To: stand design team
Subject: kick-off, motorcycle side stand

A maker of sport motorcycles of about 170 kg needs a side stand for the left of the frame. The rider pushes it down with a boot, leans the machine on it, and folds it back to ride. We are to supply 40,000 a year. It is a middle-priced part, so cost matters more than looks.

**Frame.** It bolts to a flat pad with two M10 threaded holes, 42 mm apart fore and aft. With the machine parked, the pad faces outward and 32 degrees downward, the hole line dips 3 degrees to the front, and its middle is 288 mm above the road.

**Switch.** The customer's stand switch is held on the pivot's inboard end by an M5 screw. A 5 mm pin that moves with the leg, 16.7 mm from the pivot's centre, turns it. The customer anchors its housing.

**Parked**
- The foot carries 600 N, and must take 1,500 N without lasting bend.
- It stands flat on the road, its middle at least 110 mm outboard of the bolts, and presses on warm asphalt with no more than 0.6 N/mm² at 600 N.
- On level ground the stand holds against a forward push of 180 N on the machine.

**Folding**
- The leg folds back to level or higher and stays there on rough roads, held by at least twice the moment of its own weight.
- A boot at mid-length swings it with under 40 N.
- If the rider sets off with it down, it should fold when it strikes the road. The switch, which stops the engine in gear, is the main guard.

**Life.** 20,000 parkings, in rain, road salt and stone chips. Regreasing at service is acceptable.

**Mass.** 1.5 kg at most.

We are a metalworking shop that forges, presses, machines and welds. Our blanking presses are light, so heavy plate has to be cut another way.

---

**Where the foot has to stand**

I start from the parked machine, because the lock against rolling forward fixes the leg's angle. With the foot ahead of the pivot, the machine has to climb before the leg can fold. The push that folds it is about 600 N × 0.98 × tan(angle), where 0.98 allows for a slightly tilted pivot. At 10 degrees forward that is about 105 N, which fails the 180 N target. At 30 degrees it is 340 N, but then a leg left down needs a road friction of 0.57 to fold, more than wet paving is sure to give. I take 20 degrees: about 210 N, and a friction of 0.35.

The pivot sits 58 mm below the middle of the frame holes, so it is 230 mm above the road. The sole's middle is 90 mm ahead of it and 133 mm outboard, which makes the pivot-to-sole distance √(230² + 90² + 133²) = 281 mm.

I tilt the pivot axis so that its outboard end is 11 degrees high. The leg then swings in toward the machine as it folds: the sole goes from 133 to about 80 mm outboard of the pivot. The tilt alone won't give the stance, since a straight leg would put the foot only some 40 mm outboard of the bolts. So the leg also cranks outward by 20 degrees just below the pivot.

**A leg that weighs little**

At 1,500 N the line of force passes 145 mm from the top of the tube, a moment of 217 N m. A 22.2 mm tube with a 3.2 mm wall has a section modulus of 799 mm³ and bears 272 MPa, against a yield of 355 for S355. With the same wall, a 19 mm tube would reach 400 MPa. A solid bar of equal strength is 20 mm thick and adds about 0.23 kg, which uses up the whole mass limit.

The tube is sawn from stock with both ends mitred. The lower mitre is 37 degrees, turned 34 degrees round the tube, so that the sole lies flat when parked. The bare tube end would press on the road with 2.5 N/mm². A blanked S235 foot, 60 × 33 × 6.35 mm with a rounded sole edge, has about 1,250 mm² of flat and brings that to 0.48. A 4 mm rubber sole, bought cut from sheet, covers that flat, because bare steel may slide on the road where the leg should fold.

**Fork and tongue**

The leg needs a fork at its top. Two plate cheeks welded to the tube would have to be bored after welding to bring their holes into line. At 40,000 a year a die pays for itself, so the fork is a drop forging in S355, with 5 degrees of draft and machining only where it fits something. The slot's root is milled with a 1.5 mm round, since a sharp one would yield at 1,500 N. A short spigot backs the tube's weld, and an open groove lets the weld fuse the whole wall.

The frame side is one bent plate. The pad faces 32 degrees down and the pivot rises 11 degrees outward, so the bend is 43 degrees. At 1,500 N the bend takes 204 N m. In 9.53 mm plate, less the hole for the spring's post, that is about 245 MPa. Plate of 6.35 mm, which our presses can blank, would see some 550 MPa. So the bracket is laser cut from the thicker plate and bent at 14.5 mm inside radius. That is tight for plain S355, and its cold-forming grade, S355MC, would yield at 1,500 N in the notch behind the tongue. So I specify the stronger cold-forming grade S460MC. Two further holes, 11.5 and 6.6 mm, sit in its forward arm.

The stops need no extra pieces. The solid root of the fork, milled flat 12.5 mm either side of centre, meets the bracket's edge at both ends of a 114 degree swing. At 1,500 N the front stop carries 133 N m ÷ 22.5 mm = 5.9 kN.

**A pivot that is tight and still turns**

A plain bolt through the fork either pinches the tongue or stays loose and shakes out. I put a hardened 42CrMo4 collar round the bolt. The bolt clamps the collar against the tapped inboard cheek, and the collar's flange stands 0.3 mm clear of the outboard cheek, so the fork is never squeezed. The tongue, faced to 9.2 mm, has 0.5 mm of side play. The collar runs with 0.15 mm of play in a 14 mm bore, in MoS2 grease that a groove stores. That makes about one degree of slack each way.

The outboard cheek isn't clamped, so it bears the prying alone and is 15 mm thick against 10 mm inboard. At 29 N m the bolt pulls about 14.5 kN, which puts 210 MPa under the collar's end. A thin lock nut at 44 N m secures it. The bolt's end is tapped M5 for the switch, and a 5 mm pin welded to the cheek turns it.

**One spring for both positions**

A torsion spring round the pivot pushes one way only, so the other position would need a catch. An extension spring pulled over centre holds both. Two springs would guard against a breakage but add cost, so I drew one. If it breaks on the move, the leg drops and can throw the rider, so a second must share the pull: either alone still holds the folded leg with 2.6 ÷ 2 = 1.3 N m against 0.84. That is 1.5 times, not the twice asked for rough roads, so the leg has to be tried there on one spring too. The pair's wire and coils, and how both hook onto post and peg, have to be worked out.

It runs from a post on the bracket, 22 mm from the pivot on the side away from the leg, to a peg 152 mm down the leg. Dead centre comes 12 degrees behind vertical. The pull is 60 N plus 6.7 N for each millimetre beyond 157 mm:

- Parked: 220 N, at an arm of about 10.5 mm, holds with 2.3 N m.
- Over centre: 240 N.
- Folded: 125 N, at about 21 mm, holds with 2.6 N m.

The spring has to pass over the bolt end and the switch, so post and peg stand 42 and 44.5 mm high. Both are C10C wire with turned grooves. The peg stands in a thin tube wall, so a blanked 2.28 mm gusset ties it back along the tube.

The spring is wound to drawing by a spring maker, with one long hook. The nut (ISO 8675) and the welding wire are stock purchases.

**Putting it together**

The post is welded into the bracket, with no bead on the side that the fork sweeps. Clevis and foot are welded to the tube, then peg, switch pin and gusset. The peg's hole vents the tube until the peg's own weld seals it. Both weldments are coated black with fits and threads masked, and the rubber sole is glued under the foot. Then the greased tongue goes into the fork, the collar enters from outboard, bolt and nut are tightened, and the spring is hooked on last with a puller.

**Check against the brief**

- Frame and switch: met. Two 11 mm holes 42 mm apart; M5 thread and 5 mm pin at 16.7 mm.
- Stance: met, the sole's middle is 127 mm outboard of the bolts, and it lies flat.
- Road pressure: met, 0.48 N/mm².
- Forward push of 180 N: met, about 210 N, as long as the road gives the foot a friction of at least 0.3.
- 1,500 N without lasting bend: missed, as long as no sum shows otherwise. The tube stays elastic, but a bracket of S355MC would yield locally in the notch behind its tongue, and so would a sharp root in the fork's slot. I estimate that they would leave a set of about 0.1 mm at the foot. Hence the S460MC and the rounded root; whether both parts then stay elastic has to be worked out, and the set at the foot tested.
- Folded level or higher: met, 4 degrees above level.
- Holding moment: met, 2.6 N m against 0.84 for the leg's weight. Staying up on rough roads is to be tested, with both springs and with one.
- Boot force: met by calculation. About 3 N m with friction, at 140 mm, is about 21 N.
- Folding on the road: not assured. It needs a friction of 0.35 or more, and paving gives bare steel roughly 0.3 to 0.45. This is the price of the parking lock, so the foot has a rubber sole; its wet grip, its wear and its glue have to be tested.
- 20,000 parkings: to be tested. I put the notch at about 90,000; the single spring drawn has no back-up, and the pair that must replace it needs its own endurance run.
- Rain, salt and chips: to be tested.
- Mass: met, 1.27 kg.
- Cost: not costed.

Other weak spots are in the pivot. Tolerances can take the side play to 0.6 mm and the running play to 0.18. There is no seal, bush or grease nipple, so a dry pivot must be taken apart to grease it. Even greased, a leg that is let go near dead centre can hang there instead of swinging home. A machine leaned on it would fall, so the post must move forward round the pivot to put dead centre further back, where a leg can still hang but is plainly not down; how far has to be worked out with the boot force and with folding on the road, which must sweep the leg past dead centre.

**A leg that can drop, hang or dig in**

The second spring and the post's place further forward aren't in the model below yet. Both guard the rider and hold up its release. So do two open answers: how the rubber sole grips in the wet, wears and stays glued, and whether bracket and fork stay elastic at 1,500 N.

design.py (build123d, millimetres) builds the pieces and their assembly, and ends with product, the parts list, where each made piece names the folder of its shop programs. Its other words: bodies: what moves as one, the first standing still; joins: how the copies of a body hold; joints: a tree, each at 0 in the pose drawn; stops: copies that meet at the end of a range; springs: their two ends; order: each copy with the way it comes from, and how far; show: about six seconds of the product at work; stands: false if it is held, hung or bolted down; mounted: what a wall, door or bench holds; part_of: the larger machine; in_place: wound, tied or threaded where it sits; carries: the load of its use; yearly: how many are made in a year; spec: the ratings, loads, sizes and flows of such a product.

FILE: design.py
"""Motorcycle side stand: a welded leg that swings on a bent frame bracket and is held over centre by a spring.

In bracket and clevis the pivot is the Z axis, +Z is inboard and the leg runs toward -X. On the bracket, -Y is forward.
"""
from math import cos, radians, tan

from build123d import *


# Swing: turns of the leg about the pivot, forward of straight down on the motorcycle.
# Parked, the leg stands so far past centre that the machine's weight locks it: to fold it, the pivot must rise 20 mm
PARKED, STOWED, DRAWN = 20, -94, -6
RAKE = 3  # bolted to the frame, the bracket's -X points so far behind straight down

# Pivot: the bolt (29 N m, 15 kN) clamps a collar against the tapped cheek, and the nut (44 N m) locks it. The collar is
# located in the other cheek, and its flange stands clear, so the fork is never pinched. Tongue and journal run in MoS2 grease
THREAD, PITCH = 10, 1.25
BORE, RUNNING_PLAY, SIDE_PLAY = 14, 0.15, 0.5  # about 2 degrees of slack, so the leg floats when it strikes the road
COLLAR_BORE, FLANGE_D, FLANGE_T, FLANGE_GAP = 10.2, 19, 2, 0.3
LAND_L, LAND_PLAY = 15, 0.02  # where the collar sits in the outboard cheek
GREASE_D, GREASE_W = 13.3, 2  # a groove round the journal that stores grease
HEAD_AF, HEAD_H, HEAD_FILLET = 14, 8, 0.5  # takes a 14 mm socket
BOLT_L, THREAD_L, TIP_D, MOUTH_D = 45, 22, 8.6, 7.2
NUT_AF, NUT_H = 16, 5  # ISO 8675 class 05
SWITCH_THREAD, SWITCH_TAP = 5, 7  # M5 for the screw of the motorcycle's stand switch

# Bracket
PLATE = 9.53
TONGUE_T, FACED_TO = 9.2, 18  # the outboard side is milled to this thickness, whatever the plate's, as far as the fork sweeps
TONGUE_R, TONGUE_FILLET = 16, 4
TONGUE_AT = (1, 1)  # the ring stands out 2 further at the rear, where it bends most
LEAD_IN = 1.2  # the bore's chamfer, which guides the collar in
BEND_AT, BEND_R, BEND, BEND_K = 22, 14.5, 43, 0.43  # 1.5 thicknesses, to spare the cut edges
FRONT, REAR, RELIEF_R = -24.5, 36.5, 6  # the two ends of the bend, and the round that leads into the front one
ARM_HOLES = [((7, -30.5), 11.5), ((21, -54), 6.6)]
EAR = 48.5
MOUNT_L, MOUNT_R = 39, 15.5  # the face that is bolted to the frame
FRAME_HOLE, FRAME_HOLES = 11, [(23, -9), (23, 33)]  # ISO 273 clearance for two M10 frame bolts

# Clevis
CLEVIS_W, CLEVIS_EDGE, DRAFT = 28, 2.5, 5
CHEEK = 14  # from the middle of the slot to the inboard face
OUTER_CHEEK, OUTER_NOSE = 19, 3  # the outboard cheek is thicker and so much longer, as it bears the load's prying alone
ROOT, FORK_L = 20, 24  # from the pivot to the floor of the slot, and to the neck
SLOT_R = 1.5  # rounds the root of the slot against yielding, and clears the tongue
STOP_SIDE = 12.5  # from the middle to the milled sides of the root, which meet the stops
STOP_W = 11.5  # that cut is wider than the slot and runs along the cheeks, so that their lips can't catch on the stops
BOSS_D, BOSS_H, BOSS_STOCK = 20, 1, 1  # faced for collar and nut; the bolt gets one diameter of thread
CRANK_AT, CRANK, NECK_L = 28, 20, 11  # where the leg turns outward, by how much, and how far on the tube begins
SPIGOT_D, SPIGOT_L = 15, 9  # backs the tube's weld
# The tube's bore centres on a taper, short of a forged bevel: in that open groove the weld fuses the whole wall
BEVEL = [(-16, 64), (-4, 20), (-2, 16.6), (3, 14.6)]  # (distance down from the tube's end, diameter)

# Pin that turns the stand switch
PIN_AT, PIN_D, PIN_H, PIN_END = (-16.5, 2.5), 5, 14.5, 2
PIN_SUNK, SEAT_PLAY = 4, 0.1

# Leg; outlines are corners (x, y, radius)
TUBE_D, TUBE_L = 22.2, 232
WALL = 3.2
MITRE, MITRE_TURN = 37, 34  # the slant of the foot, and its direction round the tube: parked, the sole lies flat
FOOT_T, FOOT_EDGE, FOOT_SHIFT, FOOT_TURN = 6.35, 2, -5, -6
SOLE_T = 4  # rubber on the flat of the foot, to grip the road and fold the leg
FOOT_OUTLINE = [(42, 0, 11), (0, 23, 47), (-42, 0, 11), (0, -23, 47)]

# Spring anchors; a groove is (diameter, length of its floor, its middle below the top)
POST_AT, POST_D, POST_H, POST_GROOVE = (22, -3.5), 8, 42, (5, 2.5, 5.5)
STUB_D, STUB_L = 6, 8  # places the post for welding
PEG_AT, PEG_D, PEG_H, PEG_GROOVE = 152, 10, 44.5, (7, 0.5, 5.5)
PEG_SUNK = 7  # its hole vents the tube while both ends are welded; the peg's own weld then seals it against water
GROOVE_R, ANCHOR_BREAK = 2.5, 0.5
GUSSET_T, GUSSET_L, GUSSET_H, GUSSET_SNIP = 2.28, 35, 30, 9

# Weld beads that show; a fillet is the cap of a ball (radius, depth of its middle)
TOE_AT, TOE_D = 2.5, 22.6  # where the neck's bead ends on the tube
PEG_BEAD, POST_BEAD = (10, 3.5), (8, 3)
POST_BEAD_END = 3  # it ends so far past the post's axis, toward the pivot, and leaves the side that the fork sweeps bare
PIN_BEAD_AT, PIN_BEAD_L, PIN_BEAD_W, PIN_BEAD_H, PIN_BEAD_TURN, PIN_BEAD_EDGE = (-24, 1), 21, 11, 2.5, 10, 2

# Extension spring, whose long hook passes over the pivot. It pulls 220 N parked, 240 N over centre and 125 N stowed, and
# presses the leg onto its stops with 2.3 and 2.6 N m, less 0.3 and 0.8 for its weight and 1.0 and 0.6 for greased friction.
# Its end coils spiral in to the hooks, so that no part of the wire bears more than 56 % of its strength
WIRE, COIL_R, COILS, COIL_AT = 2.8, 8.1, 22, 16
HOOK_R, HOOK_TAIL, HOOK_PLAY, SPIRAL_L, SPIRAL_TURN = 5.2, 4, 0.1, 10, 100
SPRING_FREE, SPRING_RATE, SPRING_TENSION = 157, 6.7, 60  # length inside the hooks; N/mm; N wound in

POSE = Pos(Z=46) * Rot(Y=10.4) * Rot(X=40)

UP = (Align.CENTER, Align.CENTER, Align.MIN)
DOWN = (Align.CENTER, Align.CENTER, Align.MAX)
SEAT, OUTER_SEAT = CHEEK + BOSS_H, OUTER_CHEEK + BOSS_H
FACE = TONGUE_T / 2  # the bracket's inboard face
SLOT = TONGUE_T + SIDE_PLAY
COLLAR_L = SLOT / 2 + OUTER_SEAT + FLANGE_GAP
GREASE_AT = COLLAR_L - SLOT / 2
NEUTRAL_R = BEND_R + BEND_K * PLATE
BEND_CENTRE = Pos(BEND_AT, 0, FACE - PLATE - BEND_R)
MOUNT_AT = BEND_CENTRE * Rot(Y=BEND) * Pos(Z=BEND_R)
POST_FOOT = Pos(*POST_AT, FACE)
TUBE_AT = Pos(-CRANK_AT) * Rot(Y=-90 - CRANK) * Pos(Z=NECK_L)  # z runs down the leg, x is inboard
TUBE_START = Rot(Y=CRANK)
TUBE_END = Pos(Z=TUBE_L) * Rot(Z=MITRE_TURN) * Rot(Y=MITRE)
SLOPE = tan(radians(CRANK))
GUSSET_OUTLINE = [(0, GUSSET_SNIP, 1.5), (GUSSET_SNIP, -GUSSET_SNIP * SLOPE, 1.5), (GUSSET_L, -GUSSET_L * SLOPE, 1.5),
                  (GUSSET_L, 0, 3), (22, 21, 12), (0, GUSSET_H, 1.5)]  # x runs from the peg toward the foot, y up the peg


def on_tube(x):
    """The place on the inboard crest of the tube that lies x from the pivot."""
    return Pos(Axis(TUBE_AT * Pos(TUBE_D / 2)).intersect(Plane.YZ.offset(-x)))


PEG_SEAT = TUBE_AT.inverse() * on_tube(PEG_AT)


def on_stop(swing, along, side):
    """The point of the bracket that lies against the side of the clevis at that swing."""
    return tuple(Vector(-along, side * STOP_SIDE).rotate(Axis.Z, swing + RAKE))[:2]


def outline(corners):
    with BuildSketch(mode=Mode.PRIVATE) as face:
        with BuildLine():
            FilletPolyline([corner[:2] for corner in corners], radius=[corner[2] for corner in corners], close=True)
        make_face()
    return face.sketch


def plate_outline():
    """The flat of the bracket: rear stop, tongue, front stop and arm."""
    with BuildSketch(mode=Mode.PRIVATE) as plate:
        add(outline([
            (BEND_AT, REAR, 0), (*on_stop(STOWED, 27, 1), 6), (*on_stop(STOWED, 0, 1), 0),
            (*on_stop(PARKED, 0, -1), 0), (*on_stop(PARKED, 28, -1), 3.5), (-19.5, -30.5, 5), (3.5, -36, 40),
            (15, -61, 5), (26.5, -60, 3), (26.5, -51, 6), (BEND_AT, -46, 8), (BEND_AT, FRONT, 0)]))
        with Locations(TONGUE_AT):
            Circle(TONGUE_R)
        fillet(plate.vertices().sort_by_distance(TONGUE_AT)[:2], TONGUE_FILLET)
    return plate.sketch


def mount_outline():
    """The face that is bolted to the frame, from the end of the bend."""
    return outline([(0, FRONT, 0), (MOUNT_L, FRONT, MOUNT_R), (MOUNT_L, EAR, MOUNT_R), (15, EAR, MOUNT_R), (3, REAR, 5), (0, REAR, 0)])


def make_bracket():
    with BuildPart() as bracket:
        extrude(Pos(Z=FACE) * plate_outline(), PLATE, dir=(0, 0, -1))
        with BuildSketch(Plane.YZ.offset(BEND_AT)), Locations((FRONT - RELIEF_R, FACE)):
            Rectangle(REAR - FRONT + RELIEF_R, PLATE, align=(Align.MIN, Align.MAX))
        revolve(axis=Axis(BEND_CENTRE.position, (0, 1, 0)), revolution_arc=BEND)
        for height in (BEND_R / 2, 2 * BEND_R):  # the relief is cut flat, so it fans out with the bend
            fanned = RELIEF_R * height / NEUTRAL_R
            with BuildSketch(Plane(BEND_CENTRE).offset(height)):
                with BuildLine():
                    arc = EllipticalCenterArc((fanned, FRONT - RELIEF_R), fanned, RELIEF_R, start_angle=90, arc_size=90)
                    Polyline(arc @ 1, (MOUNT_L, FRONT - 2 * RELIEF_R), (MOUNT_L, FRONT), arc @ 0)
                make_face()
        loft(mode=Mode.SUBTRACT)
        with BuildSketch(Plane(MOUNT_AT)):
            add(mount_outline())
            with Locations(FRAME_HOLES):
                Circle(FRAME_HOLE / 2, mode=Mode.SUBTRACT)
        extrude(amount=PLATE)
        with Locations((FACED_TO, 0, -FACE)):
            Box(2 * EAR, 4 * EAR, PLATE, align=(Align.MAX, Align.CENTER, Align.MAX), mode=Mode.SUBTRACT)
        with Locations(Pos(Z=-FACE) * Rot(X=180)):
            CounterSinkHole(BORE / 2, BORE / 2 + LEAD_IN, counter_sink_angle=90)
        for at, d in [(POST_AT, STUB_D + SEAT_PLAY), *ARM_HOLES]:
            with Locations(at):
                Hole(d / 2, PLATE)
    return bracket.part


def clevis_half(height, nose):
    """What one die forms of the fork: a drafted block with its boss."""
    with BuildPart(mode=Mode.PRIVATE) as half:
        with BuildSketch(), Locations((nose, 0)):
            Circle(CLEVIS_W / 2)
            Rectangle(2 * CRANK_AT, CLEVIS_W, align=(Align.MAX, Align.CENTER))
        extrude(amount=height, taper=DRAFT)
        fillet(half.edges().group_by(Axis.Z)[-1], CLEVIS_EDGE)
        with BuildSketch(Plane.XY.offset(height)):
            Circle(BOSS_D / 2)
        extrude(amount=BOSS_H + BOSS_STOCK, taper=45)
        split(bisect_by=Plane.YZ.offset(-FORK_L))
    return half.part


def fork():
    with BuildPart(mode=Mode.PRIVATE) as block:
        add(clevis_half(CHEEK, 0))
        mirror(clevis_half(OUTER_CHEEK, OUTER_NOSE), about=Plane.XY)
    return block.part


def across_leg(along, d):
    """The section of a round d, parallel to the tube's top end and so far down from it."""
    with BuildSketch(Plane(TUBE_AT * Pos(Z=along) * TUBE_START), mode=Mode.PRIVATE) as section:
        Ellipse(d / 2 / cos(radians(CRANK)), d / 2)
    return section.sketch.face()


def neck():
    """The blend from fork to tube: forged within the bevel, weld metal outside it."""
    return loft([fork().faces().sort_by(Axis.X)[0], across_leg(TOE_AT, TOE_D)], mode=Mode.PRIVATE)


def bevel():
    return loft([across_leg(*section) for section in BEVEL], ruled=True, mode=Mode.PRIVATE)


def clevis_forging():
    with BuildPart() as forging:
        add(neck())
        add(bevel(), mode=Mode.INTERSECT)
        add(fork())
        with Locations(TUBE_AT * Pos(Z=SPIGOT_L)):
            Cylinder(SPIGOT_D / 2, SPIGOT_L + NECK_L, align=DOWN)
            Sphere(SPIGOT_D / 2, arc_size1=0, align=UP)
    return forging.part


def make_clevis():
    with BuildPart() as clevis:
        add(clevis_forging())
        with BuildSketch(Plane.XZ):  # its far end, rounded too, lies beyond the fork
            RectangleRounded(2 * ROOT, SLOT, SLOT_R)
        extrude(amount=CLEVIS_W, both=True, mode=Mode.SUBTRACT)
        with GridLocations(0, 2 * STOP_SIDE + CLEVIS_W, 1, 2):
            Box(4 * ROOT, CLEVIS_W, STOP_W, mode=Mode.SUBTRACT)
        with Locations(Pos(Z=SEAT), Pos(Z=-OUTER_SEAT - BOSS_STOCK)):
            Cylinder(BOSS_D / 2, BOSS_STOCK, align=UP, mode=Mode.SUBTRACT)
        Hole(THREAD / 2)
        with Locations(Pos(Z=-OUTER_SEAT) * Rot(X=180)):
            CounterSinkHole(BORE / 2, BORE / 2 + HEAD_FILLET, OUTER_SEAT, counter_sink_angle=90)
        with Locations((*PIN_AT, CHEEK)):
            Hole((PIN_D + SEAT_PLAY) / 2, PIN_SUNK)
    return clevis.part


def make_leg_tube():
    with BuildPart() as tube:
        with BuildSketch(Plane.XY.offset(-TUBE_D)):
            Circle(TUBE_D / 2)
            Circle(TUBE_D / 2 - WALL, mode=Mode.SUBTRACT)
        extrude(amount=TUBE_L + 2 * TUBE_D)
        split(bisect_by=Plane(TUBE_START), keep=Keep.TOP)
        split(bisect_by=Plane(TUBE_END), keep=Keep.BOTTOM)
        with Locations(PEG_SEAT):
            Hole((PEG_D + SEAT_PLAY) / 2, PEG_SUNK)
    return tube.part


def make_foot():
    with BuildPart() as foot:
        extrude(outline(FOOT_OUTLINE), FOOT_T, dir=(0, 0, 1))
        fillet(foot.edges().group_by(Axis.Z)[-1], FOOT_EDGE)
    return foot.part


def make_sole():
    with BuildPart() as sole:
        extrude(make_foot().faces().sort_by(Axis.Z)[-1], SOLE_T, dir=(0, 0, 1))
    return sole.part


def make_gusset():
    with BuildPart() as gusset:
        extrude(outline(GUSSET_OUTLINE), GUSSET_T, dir=(0, 0, 1))
    return gusset.part


def grooved_shank(d, height, groove):
    root, floor, below = groove
    with BuildPart(mode=Mode.PRIVATE) as shank:
        Cylinder(d / 2, height, align=UP)
        chamfer(shank.edges().sort_by(Axis.Z)[-1], ANCHOR_BREAK)
        with BuildSketch(Plane.XZ), Locations((root / 2 + GROOVE_R, height - below)):
            SlotCenterToCenter(floor, 2 * GROOVE_R, rotation=90)
        revolve(axis=Axis.Z, mode=Mode.SUBTRACT)
    return shank.part


def make_spring_post():
    with BuildPart() as post:
        add(grooved_shank(POST_D, POST_H, POST_GROOVE))
        Cylinder(STUB_D / 2, STUB_L, align=DOWN)
    return post.part


def make_spring_peg():
    with BuildPart() as peg:
        add(grooved_shank(PEG_D, PEG_H, PEG_GROOVE))
        Cylinder(PEG_D / 2, PEG_SUNK, align=DOWN)
    return peg.part


def make_switch_pin():
    with BuildPart() as pin:
        Cylinder(PIN_D / 2, PIN_SUNK + PIN_H, align=UP)
        fillet(pin.edges().sort_by(Axis.Z)[-1], PIN_END)
    return pin.part


def make_collar():
    with BuildPart() as collar:
        Cylinder((BORE - RUNNING_PLAY) / 2, COLLAR_L, align=UP)
        Cylinder((BORE - LAND_PLAY) / 2, LAND_L, align=UP)
        with BuildSketch(Plane.XY.offset(GREASE_AT)):
            Circle(BORE)
            Circle(GREASE_D / 2, mode=Mode.SUBTRACT)
        extrude(amount=GREASE_W / 2, both=True, mode=Mode.SUBTRACT)
        Cylinder(FLANGE_D / 2, FLANGE_T, align=DOWN)
        fillet(collar.edges().filter_by_position(Axis.Z, 0, 0).sort_by(SortBy.RADIUS)[0], HEAD_FILLET)
        with Locations(Pos(Z=-FLANGE_T) * Rot(X=180)):
            CounterSinkHole(COLLAR_BORE / 2, COLLAR_BORE / 2 + HEAD_FILLET, counter_sink_angle=90)
    return collar.part


def make_pivot_bolt():
    with BuildPart() as bolt:
        Cylinder(THREAD / 2, BOLT_L, align=UP)
        chamfer(bolt.edges().sort_by(Axis.Z)[-1], (THREAD - TIP_D) / 2)
        Cylinder(FLANGE_D / 2, FLANGE_T, align=DOWN)
        fillet(bolt.edges().filter_by_position(Axis.Z, 0, 0).sort_by(SortBy.RADIUS)[0], HEAD_FILLET)
        with BuildSketch():
            RegularPolygon(HEAD_AF / 2, 6, major_radius=False)
        extrude(amount=-HEAD_H)
        with Locations((0, 0, BOLT_L)):
            CounterSinkHole(SWITCH_THREAD / 2, MOUTH_D / 2, SWITCH_TAP, counter_sink_angle=90)
    return bolt.part


def make_lock_nut():
    with BuildPart() as nut:
        with BuildSketch():
            RegularPolygon(NUT_AF / 2, 6, major_radius=False)
            Circle(THREAD / 2, mode=Mode.SUBTRACT)
        extrude(amount=NUT_H)
    return nut.part


def make_neck_weld():
    with BuildPart() as bead:
        add(neck())
        add(bevel(), mode=Mode.SUBTRACT)
        extrude(across_leg(0, TUBE_D), NECK_L, dir=Axis(TUBE_AT).direction, mode=Mode.SUBTRACT)
    return bead.part


def make_pin_weld():
    with BuildPart() as bead:
        with BuildSketch(Plane.XY.offset(CHEEK - 2 * PIN_BEAD_H)), Locations(PIN_BEAD_AT):
            SlotOverall(PIN_BEAD_L, PIN_BEAD_W, rotation=PIN_BEAD_TURN)
        extrude(amount=3 * PIN_BEAD_H, taper=DRAFT)
        fillet(bead.edges().group_by(Axis.Z)[-1], PIN_BEAD_EDGE)
        add([fork(), neck()], mode=Mode.SUBTRACT)
        with Locations(PIN_AT):
            Hole(PIN_D / 2, 2 * CHEEK)
    return bead.part


def make_peg_weld():
    radius, depth = PEG_BEAD
    with BuildPart() as bead:
        with Locations(PEG_SEAT * Pos(Z=-depth)):
            Sphere(radius)
            Hole(PEG_D / 2, radius)
        Cylinder(TUBE_D / 2, TUBE_L, align=UP, mode=Mode.SUBTRACT)
    return bead.part


def make_post_weld():
    radius, depth = POST_BEAD
    with BuildPart() as bead:
        with Locations(POST_FOOT * Pos(Z=-depth)):
            Sphere(radius, arc_size1=0, align=UP)
            Hole(POST_D / 2, radius)
        split(bisect_by=Plane.YZ.offset(POST_AT[0] - POST_BEAD_END))
        add(make_bracket(), mode=Mode.SUBTRACT)
    return bead.part


LEG = POSE
BRACKET = POSE * Rot(Z=-DRAWN - RAKE)
POST = BRACKET * POST_FOOT
TUBE = LEG * TUBE_AT
PEG = TUBE * PEG_SEAT
COLLAR = LEG * Pos(Z=SLOT / 2 - COLLAR_L)
FOOT = TUBE * TUBE_END * Rot(Z=FOOT_TURN) * Pos(FOOT_SHIFT)
INBOARD, DOWN_LEG, SOLE = (Axis(place).direction for place in (LEG, TUBE, FOOT))
POST_HOOK, PEG_HOOK = (POST * Pos(Z=POST_H - POST_GROOVE[2])).position, (PEG * Pos(Z=PEG_H - PEG_GROOVE[2])).position
PULL = POST_HOOK - PEG_HOOK
SPRING = Location(Plane(PEG_HOOK, x_dir=PULL.cross(INBOARD), z_dir=PULL))
SPRING_FITTED = PULL.length + (POST_GROOVE[0] + PEG_GROOVE[0]) / 2


def make_spring():
    """As stretched, from the peg at z = 0 to the post; both hooks lie in the XZ plane."""
    turns = COILS - 2 * SPIRAL_TURN / 360
    pitch = WIRE + (SPRING_FITTED - SPRING_FREE) / turns
    coil = Helix(pitch, turns * pitch, COIL_R, center=(0, 0, COIL_AT)).rotate(Axis.Z, SPIRAL_TURN)
    with BuildPart() as spring:
        with BuildLine() as wire:
            add(coil)
            for end, way, root in ((0, -1, PEG_GROOVE[0]), (1, 1, POST_GROOVE[0])):
                eye = end * PULL.length + way * ((root + WIRE) / 2 + HOOK_PLAY - HOOK_R)
                spiral = Spline(coil @ end, (HOOK_R, 0, (coil @ end).Z + way * SPIRAL_L), tangents=(coil % end * way, (0, 0, way)))
                shank = Line(spiral @ 1, (HOOK_R, 0, eye))
                hook = TangentArc(shank @ 1, (-HOOK_R, 0, eye), tangent=shank % 1)
                Line(hook @ 1, hook @ 1 + hook % 1 * HOOK_TAIL)
        path = wire.wire()
        with BuildSketch(Plane(path @ 0, z_dir=path % 0)):
            Circle(WIRE / 2)
        sweep(path=path)
    return spring.part


if __name__ == "__main__":
    assembly = Compound(children=[
        BRACKET * make_bracket(),  # Bracket-1
        POST * make_spring_post(),  # Spring post-1
        LEG * make_clevis(),  # Clevis-1
        TUBE * make_leg_tube(),  # Leg tube-1
        FOOT * make_foot(),  # Foot-1
        FOOT * make_sole(),  # Sole-1
        PEG * make_spring_peg(),  # Spring peg-1
        LEG * on_tube(PEG_AT + PEG_D / 2) * Rot(90, 180, 0) * Pos(Z=-GUSSET_T / 2) * make_gusset(),  # Gusset-1
        LEG * Pos(*PIN_AT, CHEEK - PIN_SUNK) * make_switch_pin(),  # Switch pin-1
        COLLAR * make_collar(),  # Collar-1
        COLLAR * Pos(Z=-FLANGE_T) * make_pivot_bolt(),  # Pivot bolt-1
        LEG * Pos(Z=SEAT) * make_lock_nut(),  # Lock nut-1
        SPRING * make_spring(),  # Spring-1
        LEG * make_neck_weld(),  # Neck weld-1
        LEG * make_pin_weld(),  # Pin weld-1
        TUBE * make_peg_weld(),  # Peg weld-1
        BRACKET * make_post_weld(),  # Post weld-1
    ])

SATIN_BLACK = "#2e3034 paint"

# The beads are no blanks: the torch lays them from filler wire, and they are coated with their weldment
WELD_METAL = {"bought": "MAG welding wire ISO 14341-A G3Si1, as laid", "material": "structural steel S355", "finish": SATIN_BLACK}

product = {
    "name": "Motorcycle side stand", "yearly": 40000,
    "stands": False, "mounted": ["Bracket-1"], "part_of": "motorcycle",

    "pieces": {
        "Bracket": {"folder": "bracket", "material": "structural steel S460MC", "finish": SATIN_BLACK},
        "Spring post": {"folder": "spring_post", "material": "cold-heading steel C10C", "finish": SATIN_BLACK},
        "Clevis": {"folder": "clevis", "material": "structural steel S355", "finish": SATIN_BLACK,
                   "threads": [{"male": False, "d": THREAD, "pitch": PITCH, "from": [0, 0, SLOT / 2], "to": [0, 0, SEAT]}]},
        "Leg tube": {"folder": "leg_tube", "material": "structural steel S355", "finish": SATIN_BLACK},
        "Foot": {"folder": "foot", "material": "mild steel S235", "finish": SATIN_BLACK},
        "Sole": {"bought": f"rubber sole, cut to drawing from {SOLE_T} mm SBR sheet, 70 Shore A",
                 "material": "SBR rubber", "finish": "#1d1e20 rubber"},
        "Spring peg": {"folder": "spring_peg", "material": "cold-heading steel C10C", "finish": SATIN_BLACK},
        "Gusset": {"folder": "gusset", "material": "mild steel S235", "finish": SATIN_BLACK},
        "Switch pin": {"folder": "switch_pin", "material": "cold-heading steel C10C", "finish": SATIN_BLACK},
        "Collar": {"folder": "collar", "material": "alloy steel 42CrMo4", "finish": "blackened steel"},
        "Pivot bolt": {"folder": "pivot_bolt", "material": "bolt steel 23MnB4", "finish": "zinc steel",
                       "threads": [{"male": True, "d": THREAD, "pitch": PITCH, "from": [0, 0, BOLT_L - THREAD_L], "to": [0, 0, BOLT_L]}]},
        "Lock nut": {"bought": "ISO8675 M10x1.25 thin nut, class 05", "material": "steel C45", "finish": "zinc steel",
                     "threads": [{"male": False, "d": THREAD, "pitch": PITCH, "from": [0, 0, 0], "to": [0, 0, NUT_H]}]},
        # No stock size: a spring maker winds it to this drawing
        "Spring": {"bought": f"side stand extension spring with one long hook, EN 10270-1 DH wire {WIRE}, outside {2 * COIL_R + WIRE:.0f}, "
                             f"{COILS} coils, free length {SPRING_FREE}, fitted {SPRING_FITTED:.0f}, {SPRING_RATE} N/mm, "
                             f"initial tension {SPRING_TENSION} N",
                   "material": "spring steel", "finish": SATIN_BLACK},
        "Neck weld": WELD_METAL, "Pin weld": WELD_METAL, "Peg weld": WELD_METAL, "Post weld": WELD_METAL,
    },
    # The spring is hooked to both bodies and stretches between them, but is listed with the leg
    "bodies": {"bracket": ["Bracket-1", "Spring post-1", "Post weld-1"],
               "leg": ["Clevis-1", "Leg tube-1", "Foot-1", "Sole-1", "Spring peg-1", "Gusset-1", "Switch pin-1",
                       "Collar-1", "Pivot bolt-1", "Lock nut-1", "Spring-1", "Neck weld-1", "Pin weld-1", "Peg weld-1"]},
    "joins": [[a, b, "weld"] for a, b in [  # MAG welds, made in a fixture before coating
        ("Spring post-1", "Bracket-1"), ("Leg tube-1", "Clevis-1"), ("Foot-1", "Leg tube-1"), ("Spring peg-1", "Leg tube-1"),
        ("Gusset-1", "Leg tube-1"), ("Gusset-1", "Spring peg-1"), ("Switch pin-1", "Clevis-1"),
        ("Neck weld-1", "Clevis-1"), ("Neck weld-1", "Leg tube-1"), ("Pin weld-1", "Clevis-1"), ("Pin weld-1", "Switch pin-1"),
        ("Peg weld-1", "Leg tube-1"), ("Peg weld-1", "Spring peg-1"), ("Post weld-1", "Bracket-1"), ("Post weld-1", "Spring post-1")]]
        + [["Sole-1", "Foot-1", "glue"]],  # after coating
    "joints": [{"name": "swing", "type": "hinge", "on": "bracket", "moves": "leg", "at": list(LEG.position), "axis": list(INBOARD),
                "range": [STOWED - DRAWN, PARKED - DRAWN]}],
    "stops": [{"joint": "swing", "at": end - DRAWN, "between": ["Clevis-1", "Bracket-1"]} for end in (STOWED, PARKED)],
    "springs": [{"copy": "Spring-1", "from": ["bracket", list(POST_HOOK)], "to": ["leg", list(PEG_HOOK)]}],
    "order": [
        {"put": ["Bracket-1"]},
        {"put": ["Spring post-1"], "from": list(INBOARD), "travel": 20},
        {"put": ["Post weld-1"], "in_place": "poured"},  # laid molten, like the other beads
        {"group": "leg", "steps": [
            {"put": ["Leg tube-1"]},
            {"put": ["Clevis-1"], "from": list(-DOWN_LEG), "travel": 30},
            {"put": ["Neck weld-1"], "in_place": "poured"},
            {"put": ["Foot-1"], "from": list(SOLE), "travel": 20},
            {"put": ["Spring peg-1", "Switch pin-1"], "from": list(INBOARD), "travel": 20},
            {"put": ["Peg weld-1", "Pin weld-1"], "in_place": "poured"},
            {"put": ["Gusset-1"], "from": list(Plane(LEG).y_dir), "travel": 20},
            {"put": ["Sole-1"], "from": list(SOLE), "travel": 20}]},
        {"put": ["@leg"], "from": list(-Plane(LEG).x_dir), "travel": 50},
        {"put": ["Collar-1"], "from": list(-INBOARD), "travel": 30},
        {"put": ["Pivot bolt-1"], "from": list(-INBOARD), "travel": 50},
        {"put": ["Lock nut-1"], "from": list(INBOARD), "travel": 15},
        {"put": ["Spring-1"], "from": list(Plane(SPRING).x_dir), "travel": 40}],  # stretched with a puller and hooked on from the side
    "show": [{"move": {"swing": PARKED - DRAWN}, "seconds": 1}, {"move": {"swing": STOWED - DRAWN}, "seconds": 2.5},
             {"move": {"swing": PARKED - DRAWN}, "seconds": 2.5}],
    # The proof load, which puts 270 MPa on tube and neck weld and 285 on the outboard cheek; a parked machine gives about 600 N.
    "carries": [{"on": ["Foot-1"], "newtons": 1500, "way": list(-SOLE)}],
    "spec": {"grams": 1270, "mates": [["Bracket-1", "holes 42"], ["Pivot bolt-1", "M5"]]},
}
